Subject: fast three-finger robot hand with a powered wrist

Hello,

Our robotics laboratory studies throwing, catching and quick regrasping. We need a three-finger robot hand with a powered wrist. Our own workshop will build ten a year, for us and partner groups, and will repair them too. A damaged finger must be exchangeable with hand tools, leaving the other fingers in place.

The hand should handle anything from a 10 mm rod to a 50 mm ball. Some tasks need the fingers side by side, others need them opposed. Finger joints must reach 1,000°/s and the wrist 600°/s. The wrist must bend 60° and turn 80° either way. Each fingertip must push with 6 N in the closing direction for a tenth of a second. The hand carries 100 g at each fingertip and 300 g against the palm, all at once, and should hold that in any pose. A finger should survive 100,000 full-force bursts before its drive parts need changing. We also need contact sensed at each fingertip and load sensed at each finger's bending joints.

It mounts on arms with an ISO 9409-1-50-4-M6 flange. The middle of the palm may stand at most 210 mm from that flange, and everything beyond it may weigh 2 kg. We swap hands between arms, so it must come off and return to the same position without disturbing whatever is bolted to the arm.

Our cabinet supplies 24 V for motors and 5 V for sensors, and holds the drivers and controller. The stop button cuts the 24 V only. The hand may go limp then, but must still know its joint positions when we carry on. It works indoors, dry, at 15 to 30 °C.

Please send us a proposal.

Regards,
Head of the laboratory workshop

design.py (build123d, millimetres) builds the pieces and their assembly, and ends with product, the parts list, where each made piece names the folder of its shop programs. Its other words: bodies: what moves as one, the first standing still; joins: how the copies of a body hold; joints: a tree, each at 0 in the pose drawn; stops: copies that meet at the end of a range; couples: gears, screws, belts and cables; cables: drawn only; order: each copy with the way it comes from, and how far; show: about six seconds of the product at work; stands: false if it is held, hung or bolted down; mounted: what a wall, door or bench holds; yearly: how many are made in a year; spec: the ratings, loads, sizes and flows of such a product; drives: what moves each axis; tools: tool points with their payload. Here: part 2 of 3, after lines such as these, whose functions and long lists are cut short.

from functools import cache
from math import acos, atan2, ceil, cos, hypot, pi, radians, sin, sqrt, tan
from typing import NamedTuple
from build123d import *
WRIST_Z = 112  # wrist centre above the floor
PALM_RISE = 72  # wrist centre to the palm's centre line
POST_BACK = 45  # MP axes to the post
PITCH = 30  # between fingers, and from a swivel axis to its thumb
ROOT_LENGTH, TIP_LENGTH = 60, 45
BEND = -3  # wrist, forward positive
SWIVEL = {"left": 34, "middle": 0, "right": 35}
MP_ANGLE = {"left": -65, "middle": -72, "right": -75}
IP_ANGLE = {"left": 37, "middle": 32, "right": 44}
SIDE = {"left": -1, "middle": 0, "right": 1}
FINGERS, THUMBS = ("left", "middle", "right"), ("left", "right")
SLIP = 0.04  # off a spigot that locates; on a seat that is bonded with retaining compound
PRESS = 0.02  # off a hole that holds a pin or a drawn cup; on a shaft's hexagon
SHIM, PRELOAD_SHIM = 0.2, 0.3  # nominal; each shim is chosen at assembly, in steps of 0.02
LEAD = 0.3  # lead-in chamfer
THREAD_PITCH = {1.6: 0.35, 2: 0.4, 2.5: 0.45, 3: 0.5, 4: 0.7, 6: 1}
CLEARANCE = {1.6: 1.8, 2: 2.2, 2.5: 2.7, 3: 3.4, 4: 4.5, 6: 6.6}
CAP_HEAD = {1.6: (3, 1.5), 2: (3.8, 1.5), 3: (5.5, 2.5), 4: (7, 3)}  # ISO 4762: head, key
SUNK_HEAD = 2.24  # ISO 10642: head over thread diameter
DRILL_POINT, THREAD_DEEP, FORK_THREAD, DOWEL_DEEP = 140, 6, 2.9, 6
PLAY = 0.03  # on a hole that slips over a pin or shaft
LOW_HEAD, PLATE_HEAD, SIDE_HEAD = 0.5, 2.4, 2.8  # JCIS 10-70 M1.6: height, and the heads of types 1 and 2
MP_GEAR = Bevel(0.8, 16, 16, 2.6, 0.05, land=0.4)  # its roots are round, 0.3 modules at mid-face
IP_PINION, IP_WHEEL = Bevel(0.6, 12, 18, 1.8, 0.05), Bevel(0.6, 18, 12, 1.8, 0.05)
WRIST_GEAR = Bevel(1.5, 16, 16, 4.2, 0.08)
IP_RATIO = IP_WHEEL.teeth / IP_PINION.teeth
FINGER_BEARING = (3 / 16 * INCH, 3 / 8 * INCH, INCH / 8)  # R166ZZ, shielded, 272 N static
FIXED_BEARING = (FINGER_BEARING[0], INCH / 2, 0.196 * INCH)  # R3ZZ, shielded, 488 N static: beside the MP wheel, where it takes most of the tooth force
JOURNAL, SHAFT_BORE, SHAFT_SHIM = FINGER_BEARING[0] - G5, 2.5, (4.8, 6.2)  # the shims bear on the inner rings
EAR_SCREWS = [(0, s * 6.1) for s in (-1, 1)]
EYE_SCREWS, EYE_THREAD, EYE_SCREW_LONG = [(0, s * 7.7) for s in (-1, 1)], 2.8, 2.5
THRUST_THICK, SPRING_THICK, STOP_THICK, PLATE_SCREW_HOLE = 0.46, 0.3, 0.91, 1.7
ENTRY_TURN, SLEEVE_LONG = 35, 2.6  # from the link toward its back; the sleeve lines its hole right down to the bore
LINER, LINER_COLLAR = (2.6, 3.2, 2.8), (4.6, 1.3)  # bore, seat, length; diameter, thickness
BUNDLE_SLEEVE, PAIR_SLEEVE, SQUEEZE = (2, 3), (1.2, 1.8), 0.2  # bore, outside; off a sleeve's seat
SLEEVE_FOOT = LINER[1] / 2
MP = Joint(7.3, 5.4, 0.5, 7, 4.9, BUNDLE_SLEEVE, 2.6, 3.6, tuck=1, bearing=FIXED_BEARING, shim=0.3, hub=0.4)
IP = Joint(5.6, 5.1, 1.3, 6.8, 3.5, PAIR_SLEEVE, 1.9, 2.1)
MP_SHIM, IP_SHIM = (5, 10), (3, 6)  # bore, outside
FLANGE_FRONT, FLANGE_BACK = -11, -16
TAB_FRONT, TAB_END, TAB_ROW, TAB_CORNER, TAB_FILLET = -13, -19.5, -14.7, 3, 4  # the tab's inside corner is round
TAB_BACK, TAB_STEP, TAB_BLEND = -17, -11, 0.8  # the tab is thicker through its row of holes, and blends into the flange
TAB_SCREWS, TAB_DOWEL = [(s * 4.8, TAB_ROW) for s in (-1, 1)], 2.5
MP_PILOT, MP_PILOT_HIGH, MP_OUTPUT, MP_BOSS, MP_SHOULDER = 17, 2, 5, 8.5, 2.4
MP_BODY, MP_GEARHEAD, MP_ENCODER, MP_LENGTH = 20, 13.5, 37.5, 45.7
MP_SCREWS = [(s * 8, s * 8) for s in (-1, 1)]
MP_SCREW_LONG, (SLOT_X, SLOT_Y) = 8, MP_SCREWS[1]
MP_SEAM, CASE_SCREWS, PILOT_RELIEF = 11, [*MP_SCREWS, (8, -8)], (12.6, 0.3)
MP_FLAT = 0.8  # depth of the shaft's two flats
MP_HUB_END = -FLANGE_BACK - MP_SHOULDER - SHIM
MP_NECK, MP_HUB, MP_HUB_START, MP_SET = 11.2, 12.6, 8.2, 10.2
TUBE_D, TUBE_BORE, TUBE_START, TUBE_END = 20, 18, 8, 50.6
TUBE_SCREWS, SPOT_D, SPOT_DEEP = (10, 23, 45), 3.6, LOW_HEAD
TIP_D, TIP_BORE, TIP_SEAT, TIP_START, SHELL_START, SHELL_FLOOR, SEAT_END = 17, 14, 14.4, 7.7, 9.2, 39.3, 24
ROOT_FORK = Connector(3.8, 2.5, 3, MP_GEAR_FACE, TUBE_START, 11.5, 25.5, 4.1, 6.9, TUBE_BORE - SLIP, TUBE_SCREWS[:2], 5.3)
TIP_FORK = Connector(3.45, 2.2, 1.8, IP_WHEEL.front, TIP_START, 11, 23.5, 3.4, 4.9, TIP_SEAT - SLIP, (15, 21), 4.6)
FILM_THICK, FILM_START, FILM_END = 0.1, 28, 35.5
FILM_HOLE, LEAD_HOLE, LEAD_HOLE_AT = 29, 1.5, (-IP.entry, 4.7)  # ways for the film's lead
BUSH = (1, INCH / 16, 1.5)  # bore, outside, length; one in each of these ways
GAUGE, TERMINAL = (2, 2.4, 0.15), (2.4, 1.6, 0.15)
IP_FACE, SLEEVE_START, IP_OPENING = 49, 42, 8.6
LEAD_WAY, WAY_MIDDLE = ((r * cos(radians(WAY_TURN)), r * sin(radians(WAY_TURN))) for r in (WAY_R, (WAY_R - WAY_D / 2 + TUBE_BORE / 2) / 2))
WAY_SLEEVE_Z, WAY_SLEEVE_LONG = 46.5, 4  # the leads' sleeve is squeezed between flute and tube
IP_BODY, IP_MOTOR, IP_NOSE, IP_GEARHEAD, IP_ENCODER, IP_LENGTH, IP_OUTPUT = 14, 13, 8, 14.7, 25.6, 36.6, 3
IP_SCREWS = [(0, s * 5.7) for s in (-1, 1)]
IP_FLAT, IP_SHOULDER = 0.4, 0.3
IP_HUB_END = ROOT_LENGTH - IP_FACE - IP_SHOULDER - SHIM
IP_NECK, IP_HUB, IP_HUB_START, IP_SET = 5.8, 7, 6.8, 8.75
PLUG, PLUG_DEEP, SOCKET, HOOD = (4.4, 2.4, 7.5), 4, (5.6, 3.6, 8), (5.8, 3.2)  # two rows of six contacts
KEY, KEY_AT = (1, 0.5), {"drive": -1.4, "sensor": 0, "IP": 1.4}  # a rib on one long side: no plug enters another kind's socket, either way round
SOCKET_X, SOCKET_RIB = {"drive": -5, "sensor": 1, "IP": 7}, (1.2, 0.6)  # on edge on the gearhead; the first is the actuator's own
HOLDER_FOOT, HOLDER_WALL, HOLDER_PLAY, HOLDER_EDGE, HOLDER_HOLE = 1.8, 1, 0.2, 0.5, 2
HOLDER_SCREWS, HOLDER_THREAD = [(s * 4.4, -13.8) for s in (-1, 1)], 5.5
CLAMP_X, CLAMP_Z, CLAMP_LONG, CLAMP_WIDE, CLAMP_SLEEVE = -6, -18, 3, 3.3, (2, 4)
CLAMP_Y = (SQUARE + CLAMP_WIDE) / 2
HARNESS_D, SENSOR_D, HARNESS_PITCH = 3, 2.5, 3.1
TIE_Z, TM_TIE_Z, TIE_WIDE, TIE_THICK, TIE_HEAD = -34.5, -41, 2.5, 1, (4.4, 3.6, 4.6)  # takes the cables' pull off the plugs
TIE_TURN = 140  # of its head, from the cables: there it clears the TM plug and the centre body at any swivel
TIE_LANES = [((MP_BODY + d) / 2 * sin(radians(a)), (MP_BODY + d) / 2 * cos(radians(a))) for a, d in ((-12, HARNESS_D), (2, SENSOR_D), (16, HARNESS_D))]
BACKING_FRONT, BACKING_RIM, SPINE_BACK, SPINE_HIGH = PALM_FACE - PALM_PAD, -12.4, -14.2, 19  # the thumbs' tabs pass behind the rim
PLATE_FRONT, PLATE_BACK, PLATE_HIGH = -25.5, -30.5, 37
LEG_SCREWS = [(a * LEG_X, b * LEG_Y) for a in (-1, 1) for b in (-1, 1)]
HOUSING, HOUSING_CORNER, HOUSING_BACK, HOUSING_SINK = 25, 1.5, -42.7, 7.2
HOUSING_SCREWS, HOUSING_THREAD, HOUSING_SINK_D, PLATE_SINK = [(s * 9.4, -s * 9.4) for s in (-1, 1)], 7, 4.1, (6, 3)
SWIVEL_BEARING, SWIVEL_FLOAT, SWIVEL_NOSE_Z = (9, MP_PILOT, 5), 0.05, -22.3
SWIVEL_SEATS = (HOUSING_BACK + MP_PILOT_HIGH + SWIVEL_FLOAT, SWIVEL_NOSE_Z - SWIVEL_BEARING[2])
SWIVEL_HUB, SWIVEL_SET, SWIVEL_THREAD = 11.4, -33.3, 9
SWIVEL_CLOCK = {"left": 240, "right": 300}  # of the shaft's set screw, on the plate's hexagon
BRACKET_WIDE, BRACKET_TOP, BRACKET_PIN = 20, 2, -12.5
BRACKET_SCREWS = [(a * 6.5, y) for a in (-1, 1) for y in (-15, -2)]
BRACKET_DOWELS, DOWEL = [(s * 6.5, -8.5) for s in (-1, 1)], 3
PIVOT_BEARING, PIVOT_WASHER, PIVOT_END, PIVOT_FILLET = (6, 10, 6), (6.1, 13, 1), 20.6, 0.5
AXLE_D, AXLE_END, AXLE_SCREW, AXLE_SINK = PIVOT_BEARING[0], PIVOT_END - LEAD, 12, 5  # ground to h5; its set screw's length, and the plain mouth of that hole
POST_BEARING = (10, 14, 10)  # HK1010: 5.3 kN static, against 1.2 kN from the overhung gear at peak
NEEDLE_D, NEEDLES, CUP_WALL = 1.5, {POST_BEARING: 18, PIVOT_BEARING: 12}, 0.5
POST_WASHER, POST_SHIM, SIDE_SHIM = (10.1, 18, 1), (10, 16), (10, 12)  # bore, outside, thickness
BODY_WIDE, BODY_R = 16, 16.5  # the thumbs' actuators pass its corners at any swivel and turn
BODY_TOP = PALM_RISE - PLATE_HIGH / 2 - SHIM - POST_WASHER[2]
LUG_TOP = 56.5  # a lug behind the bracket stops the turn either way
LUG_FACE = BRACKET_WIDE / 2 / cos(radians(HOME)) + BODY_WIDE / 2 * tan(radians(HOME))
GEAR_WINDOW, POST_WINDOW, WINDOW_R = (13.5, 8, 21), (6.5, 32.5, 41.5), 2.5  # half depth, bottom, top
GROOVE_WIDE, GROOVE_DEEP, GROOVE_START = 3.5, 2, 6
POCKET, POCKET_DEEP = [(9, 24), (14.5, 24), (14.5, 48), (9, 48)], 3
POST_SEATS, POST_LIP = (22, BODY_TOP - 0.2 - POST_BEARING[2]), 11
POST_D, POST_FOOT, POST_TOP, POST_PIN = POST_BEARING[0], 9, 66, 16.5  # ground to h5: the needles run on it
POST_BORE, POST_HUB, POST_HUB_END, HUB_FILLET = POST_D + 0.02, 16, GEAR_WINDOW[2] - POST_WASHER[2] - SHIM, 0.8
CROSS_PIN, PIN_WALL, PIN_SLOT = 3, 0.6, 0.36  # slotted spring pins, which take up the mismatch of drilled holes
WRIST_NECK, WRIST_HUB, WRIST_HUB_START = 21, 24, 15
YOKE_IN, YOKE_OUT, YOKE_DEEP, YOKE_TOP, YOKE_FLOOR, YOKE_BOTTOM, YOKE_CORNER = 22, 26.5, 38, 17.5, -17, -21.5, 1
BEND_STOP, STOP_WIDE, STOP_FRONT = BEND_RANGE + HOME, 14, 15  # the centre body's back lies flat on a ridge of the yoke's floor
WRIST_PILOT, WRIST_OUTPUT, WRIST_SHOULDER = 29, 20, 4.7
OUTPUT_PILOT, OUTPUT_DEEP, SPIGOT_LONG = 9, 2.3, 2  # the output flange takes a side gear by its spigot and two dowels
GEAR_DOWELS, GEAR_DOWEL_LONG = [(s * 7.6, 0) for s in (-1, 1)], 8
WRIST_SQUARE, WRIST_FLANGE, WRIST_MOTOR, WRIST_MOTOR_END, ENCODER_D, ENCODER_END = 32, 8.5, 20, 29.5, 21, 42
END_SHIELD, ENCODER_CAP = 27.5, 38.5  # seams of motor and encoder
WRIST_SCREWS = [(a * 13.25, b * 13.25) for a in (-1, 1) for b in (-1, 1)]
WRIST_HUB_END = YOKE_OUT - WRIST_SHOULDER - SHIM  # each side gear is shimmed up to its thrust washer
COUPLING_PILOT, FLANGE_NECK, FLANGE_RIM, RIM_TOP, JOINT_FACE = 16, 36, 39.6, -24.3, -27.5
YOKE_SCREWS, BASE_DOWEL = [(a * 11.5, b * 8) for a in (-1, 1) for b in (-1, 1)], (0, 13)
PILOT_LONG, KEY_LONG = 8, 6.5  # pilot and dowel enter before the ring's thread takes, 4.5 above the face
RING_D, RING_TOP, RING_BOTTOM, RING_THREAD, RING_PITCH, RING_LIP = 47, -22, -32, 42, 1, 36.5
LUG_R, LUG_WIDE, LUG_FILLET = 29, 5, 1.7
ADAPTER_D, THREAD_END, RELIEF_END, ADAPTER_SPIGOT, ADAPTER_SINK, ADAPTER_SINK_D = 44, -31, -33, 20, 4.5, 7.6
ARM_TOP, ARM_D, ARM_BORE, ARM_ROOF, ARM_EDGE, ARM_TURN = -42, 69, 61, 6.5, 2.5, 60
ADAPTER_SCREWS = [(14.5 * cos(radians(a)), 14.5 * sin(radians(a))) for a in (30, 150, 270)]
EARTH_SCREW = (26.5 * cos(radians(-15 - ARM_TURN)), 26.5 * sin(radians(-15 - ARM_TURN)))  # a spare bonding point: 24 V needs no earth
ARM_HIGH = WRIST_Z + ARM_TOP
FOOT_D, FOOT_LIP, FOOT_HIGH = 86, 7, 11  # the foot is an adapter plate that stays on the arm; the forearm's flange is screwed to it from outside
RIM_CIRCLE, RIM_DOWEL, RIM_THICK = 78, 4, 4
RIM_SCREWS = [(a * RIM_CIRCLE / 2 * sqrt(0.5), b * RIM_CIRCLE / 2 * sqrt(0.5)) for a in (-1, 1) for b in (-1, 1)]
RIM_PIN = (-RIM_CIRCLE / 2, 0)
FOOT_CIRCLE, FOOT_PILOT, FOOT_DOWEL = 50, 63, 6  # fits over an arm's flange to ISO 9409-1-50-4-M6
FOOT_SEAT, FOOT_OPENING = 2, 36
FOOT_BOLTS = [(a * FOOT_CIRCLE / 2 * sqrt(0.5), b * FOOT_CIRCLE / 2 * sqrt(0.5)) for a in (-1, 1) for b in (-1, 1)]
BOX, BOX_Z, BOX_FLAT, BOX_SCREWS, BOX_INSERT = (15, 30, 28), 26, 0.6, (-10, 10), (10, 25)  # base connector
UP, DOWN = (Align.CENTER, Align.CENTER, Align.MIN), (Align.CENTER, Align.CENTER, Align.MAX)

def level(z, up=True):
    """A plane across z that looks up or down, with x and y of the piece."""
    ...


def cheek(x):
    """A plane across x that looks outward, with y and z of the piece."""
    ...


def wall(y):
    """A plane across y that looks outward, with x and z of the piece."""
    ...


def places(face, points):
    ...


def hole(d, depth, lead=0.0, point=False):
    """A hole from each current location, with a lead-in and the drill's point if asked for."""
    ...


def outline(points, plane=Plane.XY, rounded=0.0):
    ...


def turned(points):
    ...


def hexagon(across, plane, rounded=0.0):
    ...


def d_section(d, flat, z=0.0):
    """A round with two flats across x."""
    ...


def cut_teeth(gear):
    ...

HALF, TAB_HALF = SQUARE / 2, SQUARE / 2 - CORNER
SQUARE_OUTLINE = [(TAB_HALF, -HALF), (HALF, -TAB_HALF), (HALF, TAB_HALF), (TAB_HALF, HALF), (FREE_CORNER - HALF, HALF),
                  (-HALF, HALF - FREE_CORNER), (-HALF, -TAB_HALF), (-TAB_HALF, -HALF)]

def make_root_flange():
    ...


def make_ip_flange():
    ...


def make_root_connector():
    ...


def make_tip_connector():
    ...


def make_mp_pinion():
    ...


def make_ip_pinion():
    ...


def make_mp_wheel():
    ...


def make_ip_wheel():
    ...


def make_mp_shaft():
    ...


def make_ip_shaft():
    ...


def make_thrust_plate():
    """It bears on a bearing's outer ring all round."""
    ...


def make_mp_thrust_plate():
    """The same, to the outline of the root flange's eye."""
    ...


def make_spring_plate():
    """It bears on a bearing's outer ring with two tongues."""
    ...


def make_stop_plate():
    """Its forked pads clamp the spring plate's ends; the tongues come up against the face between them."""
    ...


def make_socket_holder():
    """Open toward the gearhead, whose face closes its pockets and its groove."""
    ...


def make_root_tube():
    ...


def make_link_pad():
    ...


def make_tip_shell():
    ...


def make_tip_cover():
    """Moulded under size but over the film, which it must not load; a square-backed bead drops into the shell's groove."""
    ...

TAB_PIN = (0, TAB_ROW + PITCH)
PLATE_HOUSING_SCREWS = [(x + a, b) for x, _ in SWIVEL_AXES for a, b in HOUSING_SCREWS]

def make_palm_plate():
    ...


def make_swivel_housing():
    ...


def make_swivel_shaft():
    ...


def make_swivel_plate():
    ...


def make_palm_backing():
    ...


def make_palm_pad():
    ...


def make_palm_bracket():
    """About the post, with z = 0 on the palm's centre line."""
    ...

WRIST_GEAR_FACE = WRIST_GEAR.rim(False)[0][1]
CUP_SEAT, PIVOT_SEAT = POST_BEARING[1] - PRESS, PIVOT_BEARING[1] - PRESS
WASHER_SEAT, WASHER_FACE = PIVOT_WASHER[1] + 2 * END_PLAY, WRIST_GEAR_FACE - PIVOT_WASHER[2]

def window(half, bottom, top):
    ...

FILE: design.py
@cache
def make_centre_body():
    with BuildPart() as part:
        with BuildSketch(Plane.YZ):
            with BuildLine():
                Polyline((-BODY_R, 0), (-BODY_R, BODY_TOP), (LUG_FACE, BODY_TOP), (LUG_FACE, LUG_TOP), (BODY_R, LUG_TOP), (BODY_R, 0))
                CenterArc((0, 0), BODY_R, 180, 180)
            make_face()
        extrude(amount=BODY_WIDE / 2, both=True)
        for opening in (GEAR_WINDOW, POST_WINDOW):
            extrude(outline(window(*opening), Plane.YZ, WINDOW_R), BODY_WIDE, both=True, mode=Mode.SUBTRACT)
        with BuildSketch(Plane.XZ.offset(BODY_R)):
            with Locations((0, BODY_TOP)):
                SlotOverall(2 * (BODY_TOP - GROOVE_START), GROOVE_WIDE, rotation=90)
        extrude(amount=-GROOVE_DEEP, mode=Mode.SUBTRACT)
        for side in (-1, 1):
            extrude(outline(POCKET, Plane.YZ.offset(side * BODY_WIDE / 2), WINDOW_R), POCKET_DEEP, dir=(-side, 0, 0), mode=Mode.SUBTRACT)
            with places(cheek(side * BODY_WIDE / 2), [(0, 0)]):
                hole(WASHER_SEAT, BODY_WIDE / 2 - WASHER_FACE)
            with places(cheek(side * WASHER_FACE), [(0, 0)]):
                hole(AXLE_D - PRESS, WASHER_FACE, LEAD)
        with places(wall(-BODY_R), [(0, 0)]):
            hole(CLEARANCE[3], AXLE_SINK)
            hole(3, BODY_R)
        with places(level(BODY_TOP), [(0, 0)]):
            hole(CUP_SEAT, BODY_TOP - POST_SEATS[0], LEAD)
            hole(POST_LIP, BODY_TOP - GEAR_WINDOW[2])
    return part.part


POST_OUTSIDE = [(POST_D / 2 - LEAD, POST_FOOT), (POST_D / 2, POST_FOOT + LEAD), (POST_D / 2, POST_TOP - LEAD), (POST_D / 2 - LEAD, POST_TOP)]
POST_PINS = (POST_PIN, PALM_RISE + BRACKET_PIN)


@cache
def make_post():
    with BuildPart() as part:
        turned([(0, POST_FOOT), *POST_OUTSIDE, (0, POST_TOP)])
        with places(cheek(POST_D / 2), [(0, z) for z in POST_PINS]):
            hole(CROSS_PIN, POST_D)
    return part.part


@cache
def make_pivot_axle():
    with BuildPart() as part:
        Cylinder(AXLE_D / 2, 2 * AXLE_END)
        chamfer(part.edges().filter_by(GeomType.CIRCLE), LEAD)
    return part.part


POST_GEAR_PROFILE = [(POST_BORE / 2, WRIST_GEAR_FACE), *WRIST_GEAR.rim(False), (POST_HUB / 2, WRIST_GEAR.back), (POST_HUB / 2, POST_HUB_END),
                     (POST_BORE / 2 + LEAD, POST_HUB_END), (POST_BORE / 2, POST_HUB_END - LEAD)]
SPIGOT_TOP, GEAR_SPIGOT = WRIST_HUB_END + SPIGOT_LONG, (OUTPUT_PILOT - SLIP) / 2
SIDE_GEAR_SPIGOT = [(GEAR_SPIGOT - LEAD, SPIGOT_TOP), (GEAR_SPIGOT, SPIGOT_TOP - LEAD), (GEAR_SPIGOT, WRIST_HUB_END)]
SIDE_GEAR_OUTSIDE = [*WRIST_GEAR.rim(False), (WRIST_NECK / 2, WRIST_GEAR.back), (WRIST_NECK / 2, WRIST_HUB_START),
                     (WRIST_HUB / 2, WRIST_HUB_START), (WRIST_HUB / 2, WRIST_HUB_END), *reversed(SIDE_GEAR_SPIGOT)]


@cache
def make_post_gear():
    with BuildPart() as part:
        turned(POST_GEAR_PROFILE)
        fillet(part.edges().filter_by(GeomType.CIRCLE).filter_by(lambda e: abs(2 * e.radius - POST_HUB) < 0.01).sort_by(Axis.Z)[0], HUB_FILLET)
        cut_teeth(WRIST_GEAR)
        with places(cheek(POST_HUB / 2), [(0, POST_PIN)]):
            hole(CROSS_PIN, POST_HUB)
    return part.part


@cache
def make_side_gear():
    """It runs on the pivot axle, and stands on its actuator's output flange."""
    with BuildPart() as part:
        turned([(0, WRIST_GEAR_FACE), *SIDE_GEAR_OUTSIDE, (0, SPIGOT_TOP)])
        fillet(part.edges().filter_by(GeomType.CIRCLE).filter_by(lambda e: abs(e.radius - GEAR_SPIGOT) < 0.01).sort_by(Axis.Z)[0], PIVOT_FILLET)
        cut_teeth(WRIST_GEAR)
        with places(level(WRIST_GEAR_FACE, False), [(0, 0)]):
            hole(PIVOT_SEAT, PIVOT_END - WRIST_GEAR_FACE, LEAD)
        fillet(part.edges().filter_by(GeomType.CIRCLE).filter_by_position(Axis.Z, PIVOT_END - 0.01, PIVOT_END + 0.01), PIVOT_FILLET)
        with places(level(WRIST_HUB_END), GEAR_DOWELS):
            hole(DOWEL - PRESS, GEAR_DOWEL_LONG / 2 + 0.5, point=True)
    return part.part


STOP_SLOPE = [(y, (y * cos(radians(BEND_STOP)) - BODY_R) / sin(radians(BEND_STOP))) for y in (STOP_FRONT, YOKE_DEEP / 2)]


@cache
def make_yoke():
    with BuildPart() as part:
        with BuildSketch(Plane.XY.offset(YOKE_BOTTOM)):
            RectangleRounded(2 * YOKE_OUT, YOKE_DEEP, YOKE_CORNER)
        extrude(amount=YOKE_TOP - YOKE_BOTTOM)
        with Locations((0, 0, YOKE_FLOOR)):
            Box(2 * YOKE_IN, YOKE_DEEP, YOKE_TOP - YOKE_FLOOR, align=UP, mode=Mode.SUBTRACT)
        extrude(outline([(STOP_FRONT, YOKE_FLOOR), *STOP_SLOPE, (YOKE_DEEP / 2, YOKE_FLOOR)], Plane.YZ), STOP_WIDE / 2, both=True)
        for side in (-1, 1):
            with places(cheek(side * YOKE_OUT), [(0, 0)]):
                hole(WRIST_PILOT, YOKE_OUT - YOKE_IN, LEAD)
            with places(cheek(side * YOKE_OUT), WRIST_SCREWS):
                hole(3, YOKE_OUT - YOKE_IN)
        with places(level(YOKE_BOTTOM, False), [(0, 0)]):
            hole(COUPLING_PILOT, YOKE_FLOOR - YOKE_BOTTOM, LEAD)
        with places(level(YOKE_FLOOR), YOKE_SCREWS):
            hole(CLEARANCE[3], YOKE_FLOOR - YOKE_BOTTOM)
        with places(level(YOKE_FLOOR), [BASE_DOWEL]):
            hole(DOWEL + PLAY, YOKE_FLOOR - YOKE_BOTTOM)
    return part.part


# ================================================================ coupling and forearm
PILOT_R, PILOT_HIGH, FLANGE_BORE = (COUPLING_PILOT - SLIP) / 2, 3, 10
BASE_FLANGE_OUTSIDE = [(PILOT_R - LEAD, YOKE_BOTTOM + PILOT_HIGH), (PILOT_R, YOKE_BOTTOM + PILOT_HIGH - LEAD), (PILOT_R, YOKE_BOTTOM), (FLANGE_NECK / 2, YOKE_BOTTOM),
                       (FLANGE_NECK / 2, RIM_TOP), (FLANGE_RIM / 2, RIM_TOP), (FLANGE_RIM / 2, JOINT_FACE), (PILOT_R, JOINT_FACE),
                       (PILOT_R, JOINT_FACE - PILOT_LONG + 2 * LEAD), (PILOT_R - 2 * LEAD, JOINT_FACE - PILOT_LONG)]


@cache
def make_base_flange():
    with BuildPart() as part:
        turned([(FLANGE_BORE / 2, YOKE_BOTTOM + PILOT_HIGH), *BASE_FLANGE_OUTSIDE, (FLANGE_BORE / 2, JOINT_FACE - PILOT_LONG)])
        with places(level(YOKE_BOTTOM), YOKE_SCREWS):
            hole(3, YOKE_BOTTOM - JOINT_FACE)
        with places(level(YOKE_BOTTOM), [BASE_DOWEL]):
            hole(DOWEL - PRESS, YOKE_BOTTOM - JOINT_FACE)
    return part.part


RING_RELIEF, RELIEF_WIDE = RING_THREAD + 0.4, 2
RING_INSIDE = [(RING_THREAD / 2, RING_BOTTOM), (RING_THREAD / 2, RIM_TOP - RELIEF_WIDE), (RING_RELIEF / 2, RIM_TOP - RELIEF_WIDE), (RING_RELIEF / 2, RIM_TOP),
               (RING_LIP / 2, RIM_TOP), (RING_LIP / 2, RING_TOP)]


@cache
def make_lock_ring():
    """A union nut with four lugs: it draws the base flange down on the adapter."""
    with BuildPart() as part:
        with BuildSketch(Plane.XY.offset(RING_BOTTOM)) as ring:
            Rectangle(2 * LUG_R, LUG_WIDE, rotation=45)
            Rectangle(2 * LUG_R, LUG_WIDE, rotation=-45)
            Circle(RING_D / 2)
            fillet([v for v in ring.vertices() if hypot(v.X, v.Y) < RING_D / 2 + 0.1 and abs(v.Y) > 1], LUG_FILLET)
        extrude(amount=RING_TOP - RING_BOTTOM)
        revolve(outline([(0, RING_BOTTOM), *RING_INSIDE, (0, RING_TOP)], Plane.XZ), Axis.Z, mode=Mode.SUBTRACT)
    return part.part


THREAD_ROOT, SPIGOT_R, SPIGOT_END = RING_THREAD - 1.6 * RING_PITCH, (ADAPTER_SPIGOT - SLIP) / 2, ARM_TOP - 2.5
ADAPTER_OUTSIDE = [(THREAD_ROOT / 2, JOINT_FACE), (RING_THREAD / 2, JOINT_FACE - 0.8), (RING_THREAD / 2, THREAD_END), (THREAD_ROOT / 2, THREAD_END), (THREAD_ROOT / 2, RELIEF_END),
                   (ADAPTER_D / 2, RELIEF_END), (ADAPTER_D / 2, ARM_TOP), (SPIGOT_R, ARM_TOP), (SPIGOT_R, SPIGOT_END + LEAD), (SPIGOT_R - LEAD, SPIGOT_END)]


@cache
def make_adapter():
    with BuildPart() as part:
        turned([(0, JOINT_FACE), *ADAPTER_OUTSIDE, (0, SPIGOT_END)])
        with places(level(JOINT_FACE), [(0, 0)]):
            hole(COUPLING_PILOT, JOINT_FACE - SPIGOT_END, LEAD)
        with places(level(JOINT_FACE), ADAPTER_SCREWS):
            hole(ADAPTER_SINK_D, ADAPTER_SINK)
            hole(CLEARANCE[4], JOINT_FACE - ARM_TOP)
        with places(level(JOINT_FACE), [BASE_DOWEL]):
            hole(DOWEL + PLAY, KEY_LONG + 1, LEAD, point=True)
    return part.part


ARM_SCREWS = [(x * cos(radians(ARM_TURN)) + y * sin(radians(ARM_TURN)), y * cos(radians(ARM_TURN)) - x * sin(radians(ARM_TURN))) for x, y in ADAPTER_SCREWS]
BOX_X, BOX_FLAT_ENDS = ARM_D / 2 - BOX_FLAT, [BOX_Z + s * (BOX[2] / 2 + 0.5) for s in (-1, 1)]
RIM_FACE = FOOT_LIP + RIM_THICK


@cache
def make_forearm():
    """From the floor, with x toward the base connector."""
    with BuildPart() as part:
        with Locations((0, 0, FOOT_LIP)):
            Cylinder(ARM_D / 2, ARM_HIGH - FOOT_LIP, align=UP)
        fillet(part.edges().sort_by(Axis.Z)[-1], ARM_EDGE)
        with Locations((0, 0, FOOT_LIP)):
            Cylinder(FOOT_D / 2, RIM_THICK, align=UP)
        with places(level(FOOT_LIP, False), [(0, 0)]):
            hole(ARM_BORE, ARM_HIGH - ARM_ROOF - FOOT_LIP, 0.5)
        with places(level(ARM_HIGH), [(0, 0)]):
            hole(ADAPTER_SPIGOT, ARM_ROOF, LEAD)
        with places(level(ARM_HIGH), ARM_SCREWS):
            hole(4, ARM_ROOF)
        with places(level(ARM_HIGH), [EARTH_SCREW]):
            hole(3, ARM_ROOF)
        with places(level(RIM_FACE), RIM_SCREWS):
            hole(CLEARANCE[4], RIM_THICK)
        with places(level(RIM_FACE), [RIM_PIN]):
            hole(RIM_DOWEL + PLAY, RIM_THICK)
        with Locations((BOX_X, 0, BOX_Z)):
            Box(2, BOX[1], BOX_FLAT_ENDS[1] - BOX_FLAT_ENDS[0], align=(Align.MIN, Align.CENTER, Align.CENTER), mode=Mode.SUBTRACT)
        with places(cheek(BOX_X), [(0, BOX_Z + z) for z in BOX_SCREWS]):
            hole(3, 4)
    return part.part


FOOT_R = (ARM_BORE - SLIP) / 2
FOOT_OUTSIDE = [(FOOT_R - 0.5, FOOT_HIGH), (FOOT_R, FOOT_HIGH - 0.5), (FOOT_R, FOOT_LIP), (FOOT_D / 2, FOOT_LIP), (FOOT_D / 2, 0.5), (FOOT_D / 2 - 0.5, 0)]


@cache
def make_foot():
    with BuildPart() as part:
        turned([(0, FOOT_HIGH), *FOOT_OUTSIDE, (0, 0)])
        with places(level(0, False), [(0, 0)]):
            hole(FOOT_PILOT, FOOT_SEAT, 0.5)
            hole(FOOT_OPENING, FOOT_HIGH)
        with places(level(FOOT_HIGH), FOOT_BOLTS):
            hole(CLEARANCE[6], FOOT_HIGH)
        with places(level(FOOT_HIGH), [(FOOT_CIRCLE / 2, 0)]):
            hole(FOOT_DOWEL, FOOT_HIGH)
        with places(level(FOOT_LIP), RIM_SCREWS):
            hole(4, FOOT_LIP)
        with places(level(FOOT_LIP), [RIM_PIN]):
            hole(RIM_DOWEL - PRESS, FOOT_LIP)
    return part.part


# ================================================================ bought units
def seam(d, z):
    revolve(outline([(d / 2 - 0.2, z), (d / 2 + 0.1, z - 0.3), (d / 2 + 0.1, z + 0.3)], Plane.XZ), Axis.Z, mode=Mode.SUBTRACT)


def plug_body(kind, long, tight=0.0, mode=Mode.ADD):
    """Along -z, with its kind's key on one side."""
    Box(PLUG[0] + tight, PLUG[1] + tight, long, align=DOWN, mode=mode)
    with Locations((KEY_AT[kind], PLUG[1] / 2, 0)):
        Box(*KEY, long, align=DOWN, mode=mode)


def socket_body(kind):
    """Its mouth is at the origin and looks along +z."""
    Box(*SOCKET, align=DOWN)
    plug_body(kind, PLUG_DEEP, mode=Mode.SUBTRACT)


def on_gearhead(kind):
    return Location((SOCKET_X[kind], HALF + SOCKET[0] / 2, -MP_GEARHEAD), (0, 180, 0)) * Rot(0, 0, 90)


@cache
def make_mp_actuator():
    """Motor, reducer and encoder in one case; the mounting face is z = 0."""
    with BuildPart() as part:
        extrude(outline(SQUARE_OUTLINE), MP_GEARHEAD, dir=(0, 0, -1))
        with BuildSketch(Plane.XY.offset(-MP_SEAM)):
            add(outline(SQUARE_OUTLINE))
            offset(amount=-0.15, mode=Mode.SUBTRACT)
        extrude(amount=0.2, both=True, mode=Mode.SUBTRACT)
        with places(level(-MP_GEARHEAD, False), CASE_SCREWS):
            Cylinder(CAP_HEAD[1.6][0] / 2, 1.6, align=UP)
        for x, y in CASE_SCREWS:
            extrude(hexagon(CAP_HEAD[1.6][1], Plane((x, y, -MP_GEARHEAD - 1.6))), 0.9, mode=Mode.SUBTRACT)
        Cylinder(MP_BODY / 2, MP_LENGTH, align=DOWN)
        chamfer(part.edges().sort_by(Axis.Z)[0], 0.6)
        seam(MP_BODY, -MP_ENCODER)
        Cylinder((MP_PILOT - SLIP) / 2, MP_PILOT_HIGH, align=UP)
        with places(level(MP_PILOT_HIGH), [(0, 0)]):
            hole(*PILOT_RELIEF)
            hole(MP_BOSS + 0.06, 9)
        with places(level(0), MP_SCREWS):
            hole(2, 6)
        with Locations(on_gearhead("drive")):
            socket_body("drive")
    return part.part


def output(boss, deep, shoulder, d, end, flat):
    with BuildPart() as part:
        extrude(d_section(d, flat, shoulder), end - shoulder, dir=(0, 0, 1))
        revolve(outline([(d / 2 - LEAD, end), (d / 2 + LEAD, end), (d / 2 + LEAD, end - 2 * LEAD)], Plane.XZ), Axis.Z, mode=Mode.SUBTRACT)
        turned([(0, -deep), (boss / 2, -deep), (boss / 2, shoulder), (0, shoulder)])
    return part.part


@cache
def make_mp_output():
    return output(MP_BOSS, 6.95, MP_SHOULDER, MP_OUTPUT, -FLANGE_BACK - MP_GEAR.front, MP_FLAT)


@cache
def make_ip_actuator():
    with BuildPart() as part:
        with BuildSketch():
            Circle((IP_BODY - SLIP) / 2)
            Rectangle(IP_MOTOR, IP_BODY, mode=Mode.INTERSECT)
        extrude(amount=-IP_NOSE)
        with Locations((0, 0, -IP_NOSE)):
            Cylinder(IP_BODY / 2, IP_GEARHEAD - IP_NOSE, align=DOWN)
            Cylinder(IP_MOTOR / 2, IP_LENGTH - IP_NOSE, align=DOWN)
        seam(IP_MOTOR, -IP_ENCODER)
        with places(level(0), [(0, 0)]):
            hole(6.06, 6)
        with places(level(0), IP_SCREWS):
            hole(1.6, 3.5)
    return part.part


@cache
def make_ip_output():
    return output(6, 5.95, IP_SHOULDER, IP_OUTPUT, ROOT_LENGTH - IP_FACE - IP_PINION.front, IP_FLAT)


@cache
def make_wrist_actuator():
    with BuildPart() as part:
        for z, high, side in ((0, 4, WRIST_SQUARE), (-4, 0.5, WRIST_SQUARE - 0.8), (-4.5, WRIST_FLANGE - 4.5, WRIST_SQUARE)):
            with BuildSketch(Plane.XY.offset(z)):
                RectangleRounded(side, side, 2)
            extrude(amount=-high)
        Cylinder(WRIST_MOTOR / 2 + 2, WRIST_FLANGE + 2, align=DOWN)
        Cylinder(WRIST_MOTOR / 2, WRIST_MOTOR_END, align=DOWN)
        seam(WRIST_MOTOR, -END_SHIELD)
        Cylinder((WRIST_PILOT - SLIP) / 2, YOKE_OUT - YOKE_IN, align=UP)
        with places(level(YOKE_OUT - YOKE_IN), [(0, 0)]):
            hole(WRIST_OUTPUT + 0.06, 10)
        with places(level(0), WRIST_SCREWS):
            hole(CLEARANCE[3], WRIST_FLANGE)
    return part.part


ENCODER_SOCKET = Location((0, ENCODER_D / 2 + 2.5, -(WRIST_MOTOR_END + ENCODER_END) / 2), (-90, 0, 0))

@cache
def make_wrist_encoder():
    with BuildPart() as part:
        with Locations((0, 0, -WRIST_MOTOR_END)):
            Cylinder(ENCODER_D / 2, ENCODER_END - WRIST_MOTOR_END, align=DOWN)
        fillet(part.edges().sort_by(Axis.Z)[0], 2)
        seam(ENCODER_D, -ENCODER_CAP)
        with Locations(ENCODER_SOCKET):
            socket_body("drive")
    return part.part


@cache
def make_wrist_output():
    with BuildPart() as part:
        turned([(0, -5.45), (WRIST_OUTPUT / 2, -5.45), (WRIST_OUTPUT / 2, WRIST_SHOULDER), (0, WRIST_SHOULDER)])
        with places(level(WRIST_SHOULDER), [(0, 0)]):
            hole(OUTPUT_PILOT, OUTPUT_DEEP, LEAD)
        with places(level(WRIST_SHOULDER), GEAR_DOWELS):
            hole(DOWEL + PLAY, GEAR_DOWEL_LONG / 2 + 0.5)
    return part.part


@cache
def make_lead_socket(kind):
    with BuildPart() as part:
        with Locations((0, 0, -SOCKET[2] / 2)):
            Box(SOCKET[0], SOCKET[1] + 2 * SOCKET_RIB[1], SOCKET_RIB[0])
        socket_body(kind)
    return part.part


@cache
def make_plug(kind):
    with BuildPart() as part:
        with Locations((0, 0, PLUG[2] - PLUG_DEEP)):
            plug_body(kind, PLUG[2], 2 * PRESS)
            Box(*HOOD, PLUG[2] - PLUG_DEEP - 0.3, align=DOWN)
    return part.part


@cache
def make_base_connector():
    """Its back is x = 0; the harness enters from above, the controller's cable plugs in from +x."""
    with BuildPart() as part:
        Box(*BOX, align=(Align.MIN, Align.CENTER, Align.CENTER))
        fillet(part.edges().filter_by(Axis.Z).group_by(Axis.X)[-1], 2)
        with places(cheek(BOX[0]), [(0, z) for z in BOX_SCREWS]):
            hole(6, 4.5)
            hole(CLEARANCE[3], BOX[0])
        with places(cheek(BOX[0]), [(0, 0)]):
            Box(BOX_INSERT[0] + 1.2, BOX_INSERT[1] + 1.2, 5, align=DOWN, mode=Mode.SUBTRACT)
            with Locations((0, 0, -5)):
                Box(*BOX_INSERT, 4.5, align=UP)
    return part.part


@cache
def make_cable_tie():
    """Drawn tight round an actuator and its cables."""
    with BuildPart() as part:
        with BuildSketch() as strap:
            for grow, mode in ((TIE_THICK, Mode.ADD), (0, Mode.SUBTRACT)):
                r, small, lean = MP_BODY / 2 + grow, HARNESS_D / 2 + grow, acos((MP_BODY - HARNESS_D) / (MP_BODY + HARNESS_D))
                a, b = TIE_LANES[-1], TIE_LANES[0]
                turns = [atan2(y, x) for x, y in (a, b)]
                first, over, last = turns[0] - lean, sum(turns) / 2, turns[1] + lean

                def at(centre, radius, turn):
                    return centre[0] + radius * cos(turn), centre[1] + radius * sin(turn)

                with BuildLine():
                    ThreePointArc(at((0, 0), r, last), (0, -r), at((0, 0), r, first))
                    Line(at((0, 0), r, first), at(a, small, first))
                    ThreePointArc(at(a, small, first), at(a, small, turns[0]), at(a, small, over))
                    Line(at(a, small, over), at(b, small, over))
                    ThreePointArc(at(b, small, over), at(b, small, turns[1]), at(b, small, last))
                    Line(at(b, small, last), at((0, 0), r, last))
                make_face(mode=mode)
        extrude(strap.sketch, TIE_WIDE / 2, both=True)
        with Locations(Rot(0, 0, TIE_TURN) * Pos(0, MP_BODY / 2 + TIE_THICK / 2)):
            Box(*TIE_HEAD, align=(Align.CENTER, Align.MIN, Align.CENTER))
    return part.part


@cache
def make_gauge():
    with BuildPart() as part:
        Box(*GAUGE, align=UP)
    return part.part


@cache
def make_terminal():
    with BuildPart() as part:
        Box(*TERMINAL, align=UP)
    return part.part


@cache
def make_film():
    with BuildPart() as part:
        r = TIP_D / 2
        turned([(r, FILM_START), (r + FILM_THICK, FILM_START), (r + FILM_THICK, FILM_END), (r, FILM_END)])
    return part.part


@cache
def make_ring(bearing, outer):
    """One ring of a ball bearing; balls, cage and shields go with the outer, and reach into the inner's race."""
    bore, outside, wide = bearing
    a, b, edge = bore / 2 + 0.16 * (outside - bore), outside / 2 - 0.15 * (outside - bore), 0.15
    race = [(a, 0.25 * wide), (a - 0.08 * (outside - bore), 0.4 * wide), (a - 0.08 * (outside - bore), 0.6 * wide), (a, 0.75 * wide)]
    with BuildPart() as part:
        if outer:
            turned([(outside / 2 - edge, 0), (outside / 2, edge), (outside / 2, wide - edge), (outside / 2 - edge, wide), (b, wide), (b, wide - 0.25), (a + PLAY, wide - 0.25),
                    *[(r + PLAY, z) for r, z in reversed(race)], (a + PLAY, 0.25), (b, 0.25), (b, 0)])
        else:
            turned([(bore / 2, edge), (bore / 2 + edge, 0), (a, 0), *race, (a, wide), (bore / 2 + edge, wide), (bore / 2, wide - edge)])
    return part.part


@cache
def make_needle_cup(bearing):
    """About its middle."""
    bore, outside, wide = bearing
    with BuildPart() as part:
        Cylinder(outside / 2, wide)
        fillet(part.edges().filter_by(GeomType.CIRCLE), CUP_WALL)
        Cylinder(outside / 2 - CUP_WALL, wide - 2 * CUP_WALL, mode=Mode.SUBTRACT)
        Cylinder(bore / 2 + 0.2 * NEEDLE_D, wide, mode=Mode.SUBTRACT)
    return part.part


@cache
def make_needles(bearing):
    bore, _, wide = bearing
    middle, room = (bore + NEEDLE_D) / 2, wide - 2 * CUP_WALL
    with BuildPart() as part:
        Cylinder(middle + 0.25 * NEEDLE_D, room - 0.2)
        Cylinder(middle - 0.2 * NEEDLE_D, room, mode=Mode.SUBTRACT)
        with PolarLocations(middle, NEEDLES[bearing]):
            Cylinder(NEEDLE_D / 2 - 0.01, room - 0.4 * NEEDLE_D - 0.6)
    return part.part


# ================================================================ standard parts
def screw(d, length, head, key, key_deep):
    """head: its outline from the shank outward and up."""
    top = head[-1][1]
    with BuildPart() as part:
        turned([(0, -length), (0.38 * d, -length), (d / 2, 0.12 * d - length), *head, (0, top)])
        if key:
            extrude(hexagon(key, Plane.XY.offset(top)), -key_deep, mode=Mode.SUBTRACT)
        else:
            with Locations((0, 0, top)):
                Box(d, 0.25 * d, key_deep, align=DOWN, mode=Mode.SUBTRACT)
                Box(0.25 * d, d, key_deep, align=DOWN, mode=Mode.SUBTRACT)
    return part.part


@cache
def make_cap_screw(d, length):
    head, key = CAP_HEAD[d]
    return screw(d, length, [(d / 2, 0), (head / 2, 0), (head / 2, 0.9 * d), (head / 2 - 0.08 * d, d)], key, 0.55 * d)


@cache
def make_low_screw(head, length):
    return screw(1.6, length, [(0.8, 0), (head / 2, 0), (head / 2, 0.6 * LOW_HEAD), (head / 2 - 0.3, LOW_HEAD)], 0, 0.4)


@cache
def make_flanged_screw(d, length):
    return screw(d, length, [(d / 2, 0), (1.15 * d, 0), (1.15 * d, 0.2 * d), (0.85 * d, 0.2 * d), (0.39 * d, 0.55 * d)], 2.5, 0.33 * d)


@cache
def make_sunk_screw(d, length):
    return screw(d, length, [(d / 2, -(SUNK_HEAD - 1) * d / 2), (SUNK_HEAD * d / 2, 0)], 1.5, 0.44 * d)


@cache
def make_set_screw(d, length):
    return screw(d, length, [(d / 2, 0)], {2: 0.9, 2.5: 1.3, 3: 1.5}[d], 0.39 * length)


@cache
def make_pin(d, length):
    with BuildPart() as part:
        turned([(0, 0), (0.4 * d, 0), (d / 2, d / 10), (d / 2, length - d / 10), (0.4 * d, length), (0, length)])
    return part.part


@cache
def make_spring_pin(length):
    """About its middle; the slot looks along y, the way of the load."""
    with BuildPart() as part:
        Cylinder(CROSS_PIN / 2, length)
        chamfer(part.edges().filter_by(GeomType.CIRCLE), PIN_WALL, PIN_WALL / 2)
        Cylinder(CROSS_PIN / 2 - PIN_WALL, length, mode=Mode.SUBTRACT)
        with Locations((0, -CROSS_PIN / 2, 0)):
            Box(PIN_SLOT, CROSS_PIN, length, mode=Mode.SUBTRACT)
    return part.part


@cache
def make_sleeve(bore, outside, length):
    with BuildPart() as part:
        turned([(bore / 2, 0), (outside / 2, 0), (outside / 2, length), (bore / 2, length)])
    return part.part


@cache
def make_liner():
    """A shoulder bush; its collar stands on z = 0."""
    (bore, seat, long), (collar, thick) = LINER, LINER_COLLAR
    with BuildPart() as part:
        r = seat / 2 + PRESS
        turned([(bore / 2, -long), (r, -long), (r, 0), (collar / 2, 0), (collar / 2, thick), (bore / 2, thick)])
        fillet(part.edges().filter_by(GeomType.CIRCLE).group_by(Axis.Z)[-1].sort_by(SortBy.RADIUS)[0], 2 * LEAD)
    return part.part


# ================================================================ where everything stands
FLIP, TO_X = Rot(180, 0, 0), Rot(0, 90, 0)
ARM = Rot(0, 0, ARM_TURN)
YOKE = Pos(0, 0, WRIST_Z)
WRIST = YOKE * Rot(BEND, 0, 0)
HAND = WRIST * Pos(0, -POST_BACK, PALM_RISE) * Rot(90, 0, 0)
SWIVEL_AXIS = {k: HAND * Pos(SIDE[k] * PITCH, 0, 0) for k in FINGERS}
THUMB = {k: SWIVEL_AXIS[k] * Rot(0, 0, -SIDE[k] * SWIVEL[k]) for k in FINGERS}
BASE = {k: THUMB[k] * Pos(0, PITCH, 0) for k in FINGERS}
ROOT = {k: BASE[k] * Rot(MP_ANGLE[k], 0, 0) for k in FINGERS}
KNUCKLE = {k: ROOT[k] * Pos(0, 0, ROOT_LENGTH) for k in FINGERS}
TIP = {k: KNUCKLE[k] * Rot(IP_ANGLE[k], 0, 0) for k in FINGERS}
MP_SPIN = {k: BASE[k] * Rot(0, 0, MP_ANGLE[k] + 180 / MP_GEAR.teeth) for k in FINGERS}
IP_SPIN = {k: KNUCKLE[k] * Rot(0, 0, IP_RATIO * IP_ANGLE[k] + 180 / IP_PINION.teeth) for k in FINGERS}
MP_MOTOR = {k: BASE[k] * Pos(0, 0, FLANGE_BACK) for k in FINGERS}
TM_MOTOR = {k: SWIVEL_AXIS[k] * Pos(0, 0, HOUSING_BACK) * Rot(0, 0, 180) for k in THUMBS}
WRIST_MOTOR_AT = {k: YOKE * cheek(SIDE[k] * YOKE_OUT)(0, 0) * Rot(0, 180, 0) for k in THUMBS}
SIDE_GEAR = {k: WRIST * cheek(SIDE[k] * 1e-9)(0, 0) * Rot(0, 0, SIDE[k] * 90 + 180 / WRIST_GEAR.teeth) for k in THUMBS}
SWIVEL_SHAFT = {k: THUMB[k] * Rot(0, 0, SWIVEL_CLOCK[k]) for k in THUMBS}
MP_SEATS, FIXED_SEATS = ([BASE[k] * cheek(x)(0, 0) for k in FINGERS] for x in (-MP.sprung, MP.fixed))
IP_SEATS = [KNUCKLE[k] * cheek(x)(0, 0) for k in FINGERS for x in (-IP.sprung, IP.fixed)]
JOINTS = [(frame[k], link[k], j) for frame, link, j in ((BASE, ROOT, MP), (KNUCKLE, TIP, IP)) for k in FINGERS]
ENTRY = Rot(-ENTRY_TURN, 0, 0)
NECKS = [(link[k], c) for link, c in ((ROOT, ROOT_FORK), (TIP, TIP_FORK)) for k in FINGERS]
PIVOT_SEATS = [SIDE_GEAR[k] * Pos(0, 0, PIVOT_END - n * PIVOT_BEARING[2]) for k in THUMBS for n in (0.5, 1.5)]
BOX_AT = ARM * Pos(BOX_X, 0, BOX_Z)
PLUGS = {kind: [MP_MOTOR[k] * on_gearhead(kind) for k in FINGERS] for kind in SOCKET_X}
PLUGS["drive"] += [TM_MOTOR[k] * on_gearhead("drive") for k in THUMBS] + [WRIST_MOTOR_AT[k] * ENCODER_SOCKET for k in THUMBS]
TIES = [MP_MOTOR[k] * Pos(0, 0, TIE_Z) for k in FINGERS] + [TM_MOTOR[k] * Pos(0, 0, TM_TIE_Z) for k in THUMBS]


def on_flat(d, flat, length, z):
    """The place of a set screw whose tip bears on a shaft's flat."""
    return cheek(d / 2 - flat + length)(0, z)


if __name__ == "__main__":
    assembly = Compound(children=[
        ARM * make_foot(),  # Foot-1
        ARM * make_forearm(),  # Forearm-1
        ARM * level(RIM_FACE - 10.5)(*RIM_PIN) * make_pin(RIM_DOWEL, 10),  # Foot dowel-1
        *[ARM * level(RIM_FACE)(*p) * make_cap_screw(4, 10) for p in RIM_SCREWS],  # Foot screw
        BOX_AT * make_base_connector(),  # Base connector-1
        *[BOX_AT * cheek(BOX[0] - 4.5)(0, z) * make_cap_screw(3, 14) for z in BOX_SCREWS],  # Connector screw
        ARM * level(ARM_HIGH)(*EARTH_SCREW) * make_cap_screw(3, 6),  # Earth screw-1
        YOKE * make_adapter(),  # Adapter-1
        *[YOKE * level(JOINT_FACE - ADAPTER_SINK)(*p) * make_cap_screw(4, 16) for p in ADAPTER_SCREWS],  # Adapter screw
        YOKE * make_base_flange(),  # Base flange-1
        YOKE * level(JOINT_FACE - KEY_LONG)(*BASE_DOWEL) * make_pin(DOWEL, 16),  # Base dowel-1
        YOKE * make_lock_ring(),  # Lock ring-1
        YOKE * make_yoke(),  # Yoke-1
        *[YOKE * level(YOKE_FLOOR)(*p) * make_cap_screw(3, 10) for p in YOKE_SCREWS],  # Yoke screw
        *[WRIST_MOTOR_AT[k] * make_wrist_actuator() for k in THUMBS],  # Wrist actuator
        *[WRIST_MOTOR_AT[k] * make_wrist_encoder() for k in THUMBS],  # Wrist encoder
        *[SIDE_GEAR[k] * Pos(0, 0, YOKE_OUT) * FLIP * make_wrist_output() for k in THUMBS],  # Wrist output
        *[WRIST_MOTOR_AT[k] * level(-WRIST_FLANGE, False)(*p) * make_cap_screw(3, 12) for k in THUMBS for p in WRIST_SCREWS],  # Wrist actuator screw
        *[SIDE_GEAR[k] * make_side_gear() for k in THUMBS],  # Side gear
        *[SIDE_GEAR[k] * Pos(0, 0, WRIST_HUB_END) * make_sleeve(*SIDE_SHIM, SHIM) for k in THUMBS],  # Side gear shim
        *[SIDE_GEAR[k] * level(WRIST_HUB_END - GEAR_DOWEL_LONG / 2)(*p) * make_pin(DOWEL, GEAR_DOWEL_LONG) for k in THUMBS for p in GEAR_DOWELS],  # Gear dowel
        WRIST * make_centre_body(),  # Centre body-1
        WRIST * TO_X * make_pivot_axle(),  # Pivot axle-1
        WRIST * wall(-AXLE_D / 2 - AXLE_SCREW)(0, 0) * make_set_screw(3, AXLE_SCREW),  # Axle set screw-1
        *[WRIST * cheek(s * WASHER_FACE)(0, 0) * make_sleeve(*PIVOT_WASHER) for s in (-1, 1)],  # Pivot washer
        *[seat * make_needle_cup(PIVOT_BEARING) for seat in PIVOT_SEATS],  # Pivot bearing cup
        *[seat * make_needles(PIVOT_BEARING) for seat in PIVOT_SEATS],  # Pivot bearing needles
        *[WRIST * Pos(0, 0, z + POST_BEARING[2] / 2) * make_needle_cup(POST_BEARING) for z in POST_SEATS],  # Post bearing cup
        *[WRIST * Pos(0, 0, z + POST_BEARING[2] / 2) * make_needles(POST_BEARING) for z in POST_SEATS],  # Post bearing needles
        *[WRIST * Pos(0, 0, z) * make_sleeve(*POST_WASHER) for z in (POST_HUB_END + SHIM, BODY_TOP)],  # Thrust washer
        *[WRIST * Pos(0, 0, z) * make_sleeve(*POST_SHIM, SHIM) for z in (POST_HUB_END, BODY_TOP + POST_WASHER[2])],  # Post shim
        WRIST * make_post(),  # Post-1
        WRIST * make_post_gear(),  # Post gear-1
        WRIST * Pos(0, 0, POST_PINS[0]) * TO_X * make_spring_pin(POST_HUB),  # Gear pin-1
        WRIST * Pos(0, 0, PALM_RISE) * make_palm_bracket(),  # Palm bracket-1
        WRIST * Pos(0, 0, POST_PINS[1]) * TO_X * make_spring_pin(BRACKET_WIDE),  # Bracket pin-1
        *[HAND * level(PLATE_BACK - DOWEL_DEEP)(*p) * make_pin(DOWEL, 10) for p in BRACKET_DOWELS],  # Bracket dowel
        HAND * make_palm_plate(),  # Palm plate-1
        *[HAND * level(PLATE_FRONT)(*p) * make_cap_screw(3, 10) for p in BRACKET_SCREWS],  # Bracket screw
        *[SWIVEL_AXIS[k] * make_swivel_housing() for k in THUMBS],  # Swivel housing
        *[HAND * level(PLATE_FRONT - PLATE_SINK[1])(*p) * make_cap_screw(3, 8) for p in PLATE_HOUSING_SCREWS],  # Housing screw
        *[TM_MOTOR[k] * make_mp_actuator() for k in THUMBS],  # TM actuator
        *[SWIVEL_SHAFT[k] * Pos(0, 0, HOUSING_BACK) * make_mp_output() for k in THUMBS],  # TM output
        *[SWIVEL_AXIS[k] * level(PLATE_BACK - HOUSING_SINK)(*p) * make_cap_screw(2, 10) for k in THUMBS for p in MP_SCREWS],  # TM actuator screw
        *[SWIVEL_SHAFT[k] * make_swivel_shaft() for k in THUMBS],  # Swivel shaft
        *[SWIVEL_SHAFT[k] * on_flat(MP_OUTPUT, MP_FLAT, 4, SWIVEL_SET) * make_set_screw(3, 4) for k in THUMBS],  # Swivel set screw
        *[SWIVEL_AXIS[k] * Pos(0, 0, z) * make_ring(SWIVEL_BEARING, True) for k in THUMBS for z in SWIVEL_SEATS],  # Swivel bearing outer ring
        *[SWIVEL_AXIS[k] * Pos(0, 0, z) * make_ring(SWIVEL_BEARING, False) for k in THUMBS for z in SWIVEL_SEATS],  # Swivel bearing inner ring
        *[THUMB[k] * make_swivel_plate() for k in THUMBS],  # Swivel plate
        *[THUMB[k] * Pos(0, 0, TAB_BACK) * make_flanged_screw(4, 8) for k in THUMBS],  # Swivel screw
        HAND * make_palm_backing(),  # Palm backing-1
        HAND * Pos(0, 0, BACKING_FRONT) * make_palm_pad(),  # Palm pad-1
        *[HAND * level(PLATE_BACK, False)(*p) * make_cap_screw(3, 10) for p in LEG_SCREWS],  # Backing screw
        *[THUMB[k] * level(TAB_BACK - 3.5)(*TAB_PIN) * make_pin(TAB_DOWEL, 6) for k in FINGERS],  # Tab dowel
        *[BASE[k] * level(TAB_FRONT)(*p) * make_sunk_screw(2.5, 8) for k in FINGERS for p in TAB_SCREWS],  # Tab screw
        *[BASE[k] * make_root_flange() for k in FINGERS],  # Root flange
        *[MP_MOTOR[k] * make_mp_actuator() for k in FINGERS],  # MP actuator
        *[MP_SPIN[k] * Pos(0, 0, FLANGE_BACK) * make_mp_output() for k in FINGERS],  # MP output
        *[BASE[k] * level(FLANGE_FRONT)(*p) * make_cap_screw(2, MP_SCREW_LONG) for k in FINGERS for p in MP_SCREWS],  # MP actuator screw
        *[MP_SPIN[k] * FLIP * make_mp_pinion() for k in FINGERS],  # MP pinion
        *[BASE[k] * Pos(0, 0, -MP_HUB_END - SHIM) * make_sleeve(*MP_SHIM, SHIM) for k in FINGERS],  # MP shim
        *[MP_SPIN[k] * on_flat(MP_OUTPUT, MP_FLAT, 4, -MP_SET) * make_set_screw(2.5, 4) for k in FINGERS],  # MP set screw
        *[ROOT[k] * TO_X * make_mp_wheel() for k in FINGERS],  # MP wheel
        *[ROOT[k] * TO_X * make_mp_shaft() for k in FINGERS],  # MP shaft
        *[ROOT[k] * make_root_connector() for k in FINGERS],  # Root connector
        *[ROOT[k] * make_root_tube() for k in FINGERS],  # Root tube
        *[ROOT[k] * cheek(s * (TUBE_D / 2 - SPOT_DEEP))(0, z) * make_low_screw(SIDE_HEAD, 2.5) for k in FINGERS for s in (-1, 1) for z in TUBE_SCREWS],  # Tube screw
        *[ROOT[k] * make_link_pad() for k in FINGERS],  # Link pad
        *[ROOT[k] * make_ip_flange() for k in FINGERS],  # IP flange
        *[ROOT[k] * Pos(0, 0, IP_FACE) * make_ip_actuator() for k in FINGERS],  # IP actuator
        *[IP_SPIN[k] * Pos(0, 0, IP_FACE - ROOT_LENGTH) * make_ip_output() for k in FINGERS],  # IP output
        *[ROOT[k] * level(TUBE_END)(*p) * make_cap_screw(1.6, 4) for k in FINGERS for p in IP_SCREWS],  # IP actuator screw
        *[IP_SPIN[k] * FLIP * make_ip_pinion() for k in FINGERS],  # IP pinion
        *[KNUCKLE[k] * Pos(0, 0, -IP_HUB_END - SHIM) * make_sleeve(*IP_SHIM, SHIM) for k in FINGERS],  # IP shim
        *[IP_SPIN[k] * on_flat(IP_OUTPUT, IP_FLAT, 2, -IP_SET) * make_set_screw(2, 2) for k in FINGERS],  # IP set screw
        *[TIP[k] * TO_X * make_ip_wheel() for k in FINGERS],  # IP wheel
        *[TIP[k] * TO_X * make_ip_shaft() for k in FINGERS],  # IP shaft
        *[TIP[k] * make_tip_connector() for k in FINGERS],  # Tip connector
        *[TIP[k] * at * make_sleeve(*BUSH) for at in (Pos(*LEAD_HOLE_AT, TIP_START), wall(TIP_BORE / 2 - 0.05)(0, FILM_HOLE)) for k in FINGERS],  # Lead bush
        *[TIP[k] * make_tip_shell() for k in FINGERS],  # Tip shell
        *[TIP[k] * cheek(s * (TIP_D / 2 - SPOT_DEEP))(0, z) * make_low_screw(SIDE_HEAD, 2.5) for k in FINGERS for s in (-1, 1) for z in TIP_FORK.screws],  # Shell screw
        *[TIP[k] * make_film() for k in FINGERS],  # Tactile film
        *[TIP[k] * make_tip_cover() for k in FINGERS],  # Tip cover
        *[link * Location((0, s * c.neck, c.gauge), (-90 * s, 0, 0)) * make_gauge() for link, c in NECKS for s in (-1, 1)],  # Strain gauge
        *[link * cheek(-c.wide)(0, c.gauge) * make_terminal() for link, c in NECKS],  # Gauge terminal
        *[seat * make_ring(FINGER_BEARING, True) for seat in MP_SEATS],  # MP bearing outer ring
        *[seat * make_ring(FINGER_BEARING, False) for seat in MP_SEATS],  # MP bearing inner ring
        *[seat * make_ring(FIXED_BEARING, True) for seat in FIXED_SEATS],  # MP fixed bearing outer ring
        *[seat * make_ring(FIXED_BEARING, False) for seat in FIXED_SEATS],  # MP fixed bearing inner ring
        *[seat * make_ring(FINGER_BEARING, True) for seat in IP_SEATS],  # IP bearing outer ring
        *[seat * make_ring(FINGER_BEARING, False) for seat in IP_SEATS],  # IP bearing inner ring
        *[ROOT[k] * cheek(MP.wheel_back)(0, 0) * make_sleeve(*SHAFT_SHIM, MP.shim) for k in FINGERS],  # MP wheel shim
        *[TIP[k] * cheek(IP.wheel_back)(0, 0) * make_sleeve(*SHAFT_SHIM, IP.shim) for k in FINGERS],  # Wheel shim
        *[link * cheek(-j.shoulder)(0, 0) * make_sleeve(*SHAFT_SHIM, PRELOAD_SHIM) for _, link, j in JOINTS],  # Preload shim
        *[BASE[k] * cheek(-MP.face)(0, 0) * make_spring_plate() for k in FINGERS],  # MP spring plate
        *[BASE[k] * cheek(MP.thrust)(0, 0) * make_mp_thrust_plate() for k in FINGERS],  # MP thrust plate
        *[KNUCKLE[k] * cheek(-IP.face)(0, 0) * make_spring_plate() for k in FINGERS],  # IP spring plate
        *[KNUCKLE[k] * cheek(IP.thrust)(0, 0) * make_thrust_plate() for k in FINGERS],  # IP thrust plate
        *[frame * cheek(-j.face - SPRING_THICK)(0, 0) * make_stop_plate() for frame, _, j in JOINTS],  # Stop plate
        *[BASE[k] * cheek(MP.thrust + THRUST_THICK)(*p) * make_low_screw(PLATE_HEAD, EYE_SCREW_LONG) for k in FINGERS for p in EYE_SCREWS],  # MP plate screw
        *[KNUCKLE[k] * cheek(IP.thrust + THRUST_THICK)(*p) * make_low_screw(PLATE_HEAD, 3) for k in FINGERS for p in EAR_SCREWS],  # Plate screw
        *[frame * cheek(-j.face - SPRING_THICK - STOP_THICK)(*p) * make_low_screw(PLATE_HEAD, 4) for frame, _, j in JOINTS for p in EAR_SCREWS],  # Stop screw
        *[link * cheek(-j.mouth)(0, 0) * make_liner() for _, link, j in JOINTS],  # Shaft liner
        *[ROOT[k] * ENTRY * Pos(-MP.entry, 0, SLEEVE_FOOT) * make_sleeve(*BUNDLE_SLEEVE, SLEEVE_LONG) for k in FINGERS],  # MP sleeve
        *[TIP[k] * ENTRY * Pos(-IP.entry, 0, SLEEVE_FOOT) * make_sleeve(*PAIR_SLEEVE, SLEEVE_LONG) for k in FINGERS],  # IP sleeve
        *[ROOT[k] * Pos(*WAY_MIDDLE, WAY_SLEEVE_Z) * make_sleeve(*PAIR_SLEEVE, WAY_SLEEVE_LONG) for k in FINGERS],  # Flute sleeve
        *[BASE[k] * Pos(CLAMP_X, CLAMP_Y, CLAMP_Z) * TO_X * make_sleeve(*CLAMP_SLEEVE, CLAMP_LONG) for k in FINGERS],  # Holder sleeve
        *[BASE[k] * make_socket_holder() for k in FINGERS],  # Socket holder
        *[BASE[k] * wall(HALF + HOLDER_FOOT)(*p) * make_cap_screw(1.6, 4) for k in FINGERS for p in HOLDER_SCREWS],  # Holder screw
        *[at * make_lead_socket("IP") for at in PLUGS["IP"]],  # Lead socket
        *[at * make_lead_socket("sensor") for at in PLUGS["sensor"]],  # Sensor socket
        *[at * make_plug("drive") for at in PLUGS["drive"]],  # Plug
        *[at * make_plug("IP") for at in PLUGS["IP"]],  # IP plug
        *[at * make_plug("sensor") for at in PLUGS["sensor"]],  # Sensor plug
        *[at * make_cable_tie() for at in TIES],  # Cable tie
    ])


# ================================================================ the product
def spot(frame, *point):
    return [round(v, 4) for v in (frame * Pos(*point)).position]


def way(frame, *direction):
    return [round(v, 6) for v in ((frame * Pos(*direction)).position - frame.position).normalized()]


def copies(name, index=0, each=1):
    """The names of the index-th run of each copies."""
    return [f"{name}-{index * each + n + 1}" for n in range(each)]


def one(index, *names):
    return [f"{name}-{index + 1}" for name in names]


def made(name, material, finish, **more):
    return {name: {"folder": name.lower().replace(" ", "_"), "material": material, "finish": finish, **more}}


def unit(bought, grams, finish, material="steel", **more):
    return {"bought": bought, "grams": grams, "finish": finish, "material": material, **more}

def tapped(d, points, depth):
    return [{"male": False, "d": d, "pitch": THREAD_PITCH[d], "from": [*p, 0], "to": [*p, -depth]} for p in points]


def shank(d, length):
    return [{"male": True, "d": d, "pitch": THREAD_PITCH[d], "from": [0, 0, 0], "to": [0, 0, -length]}]
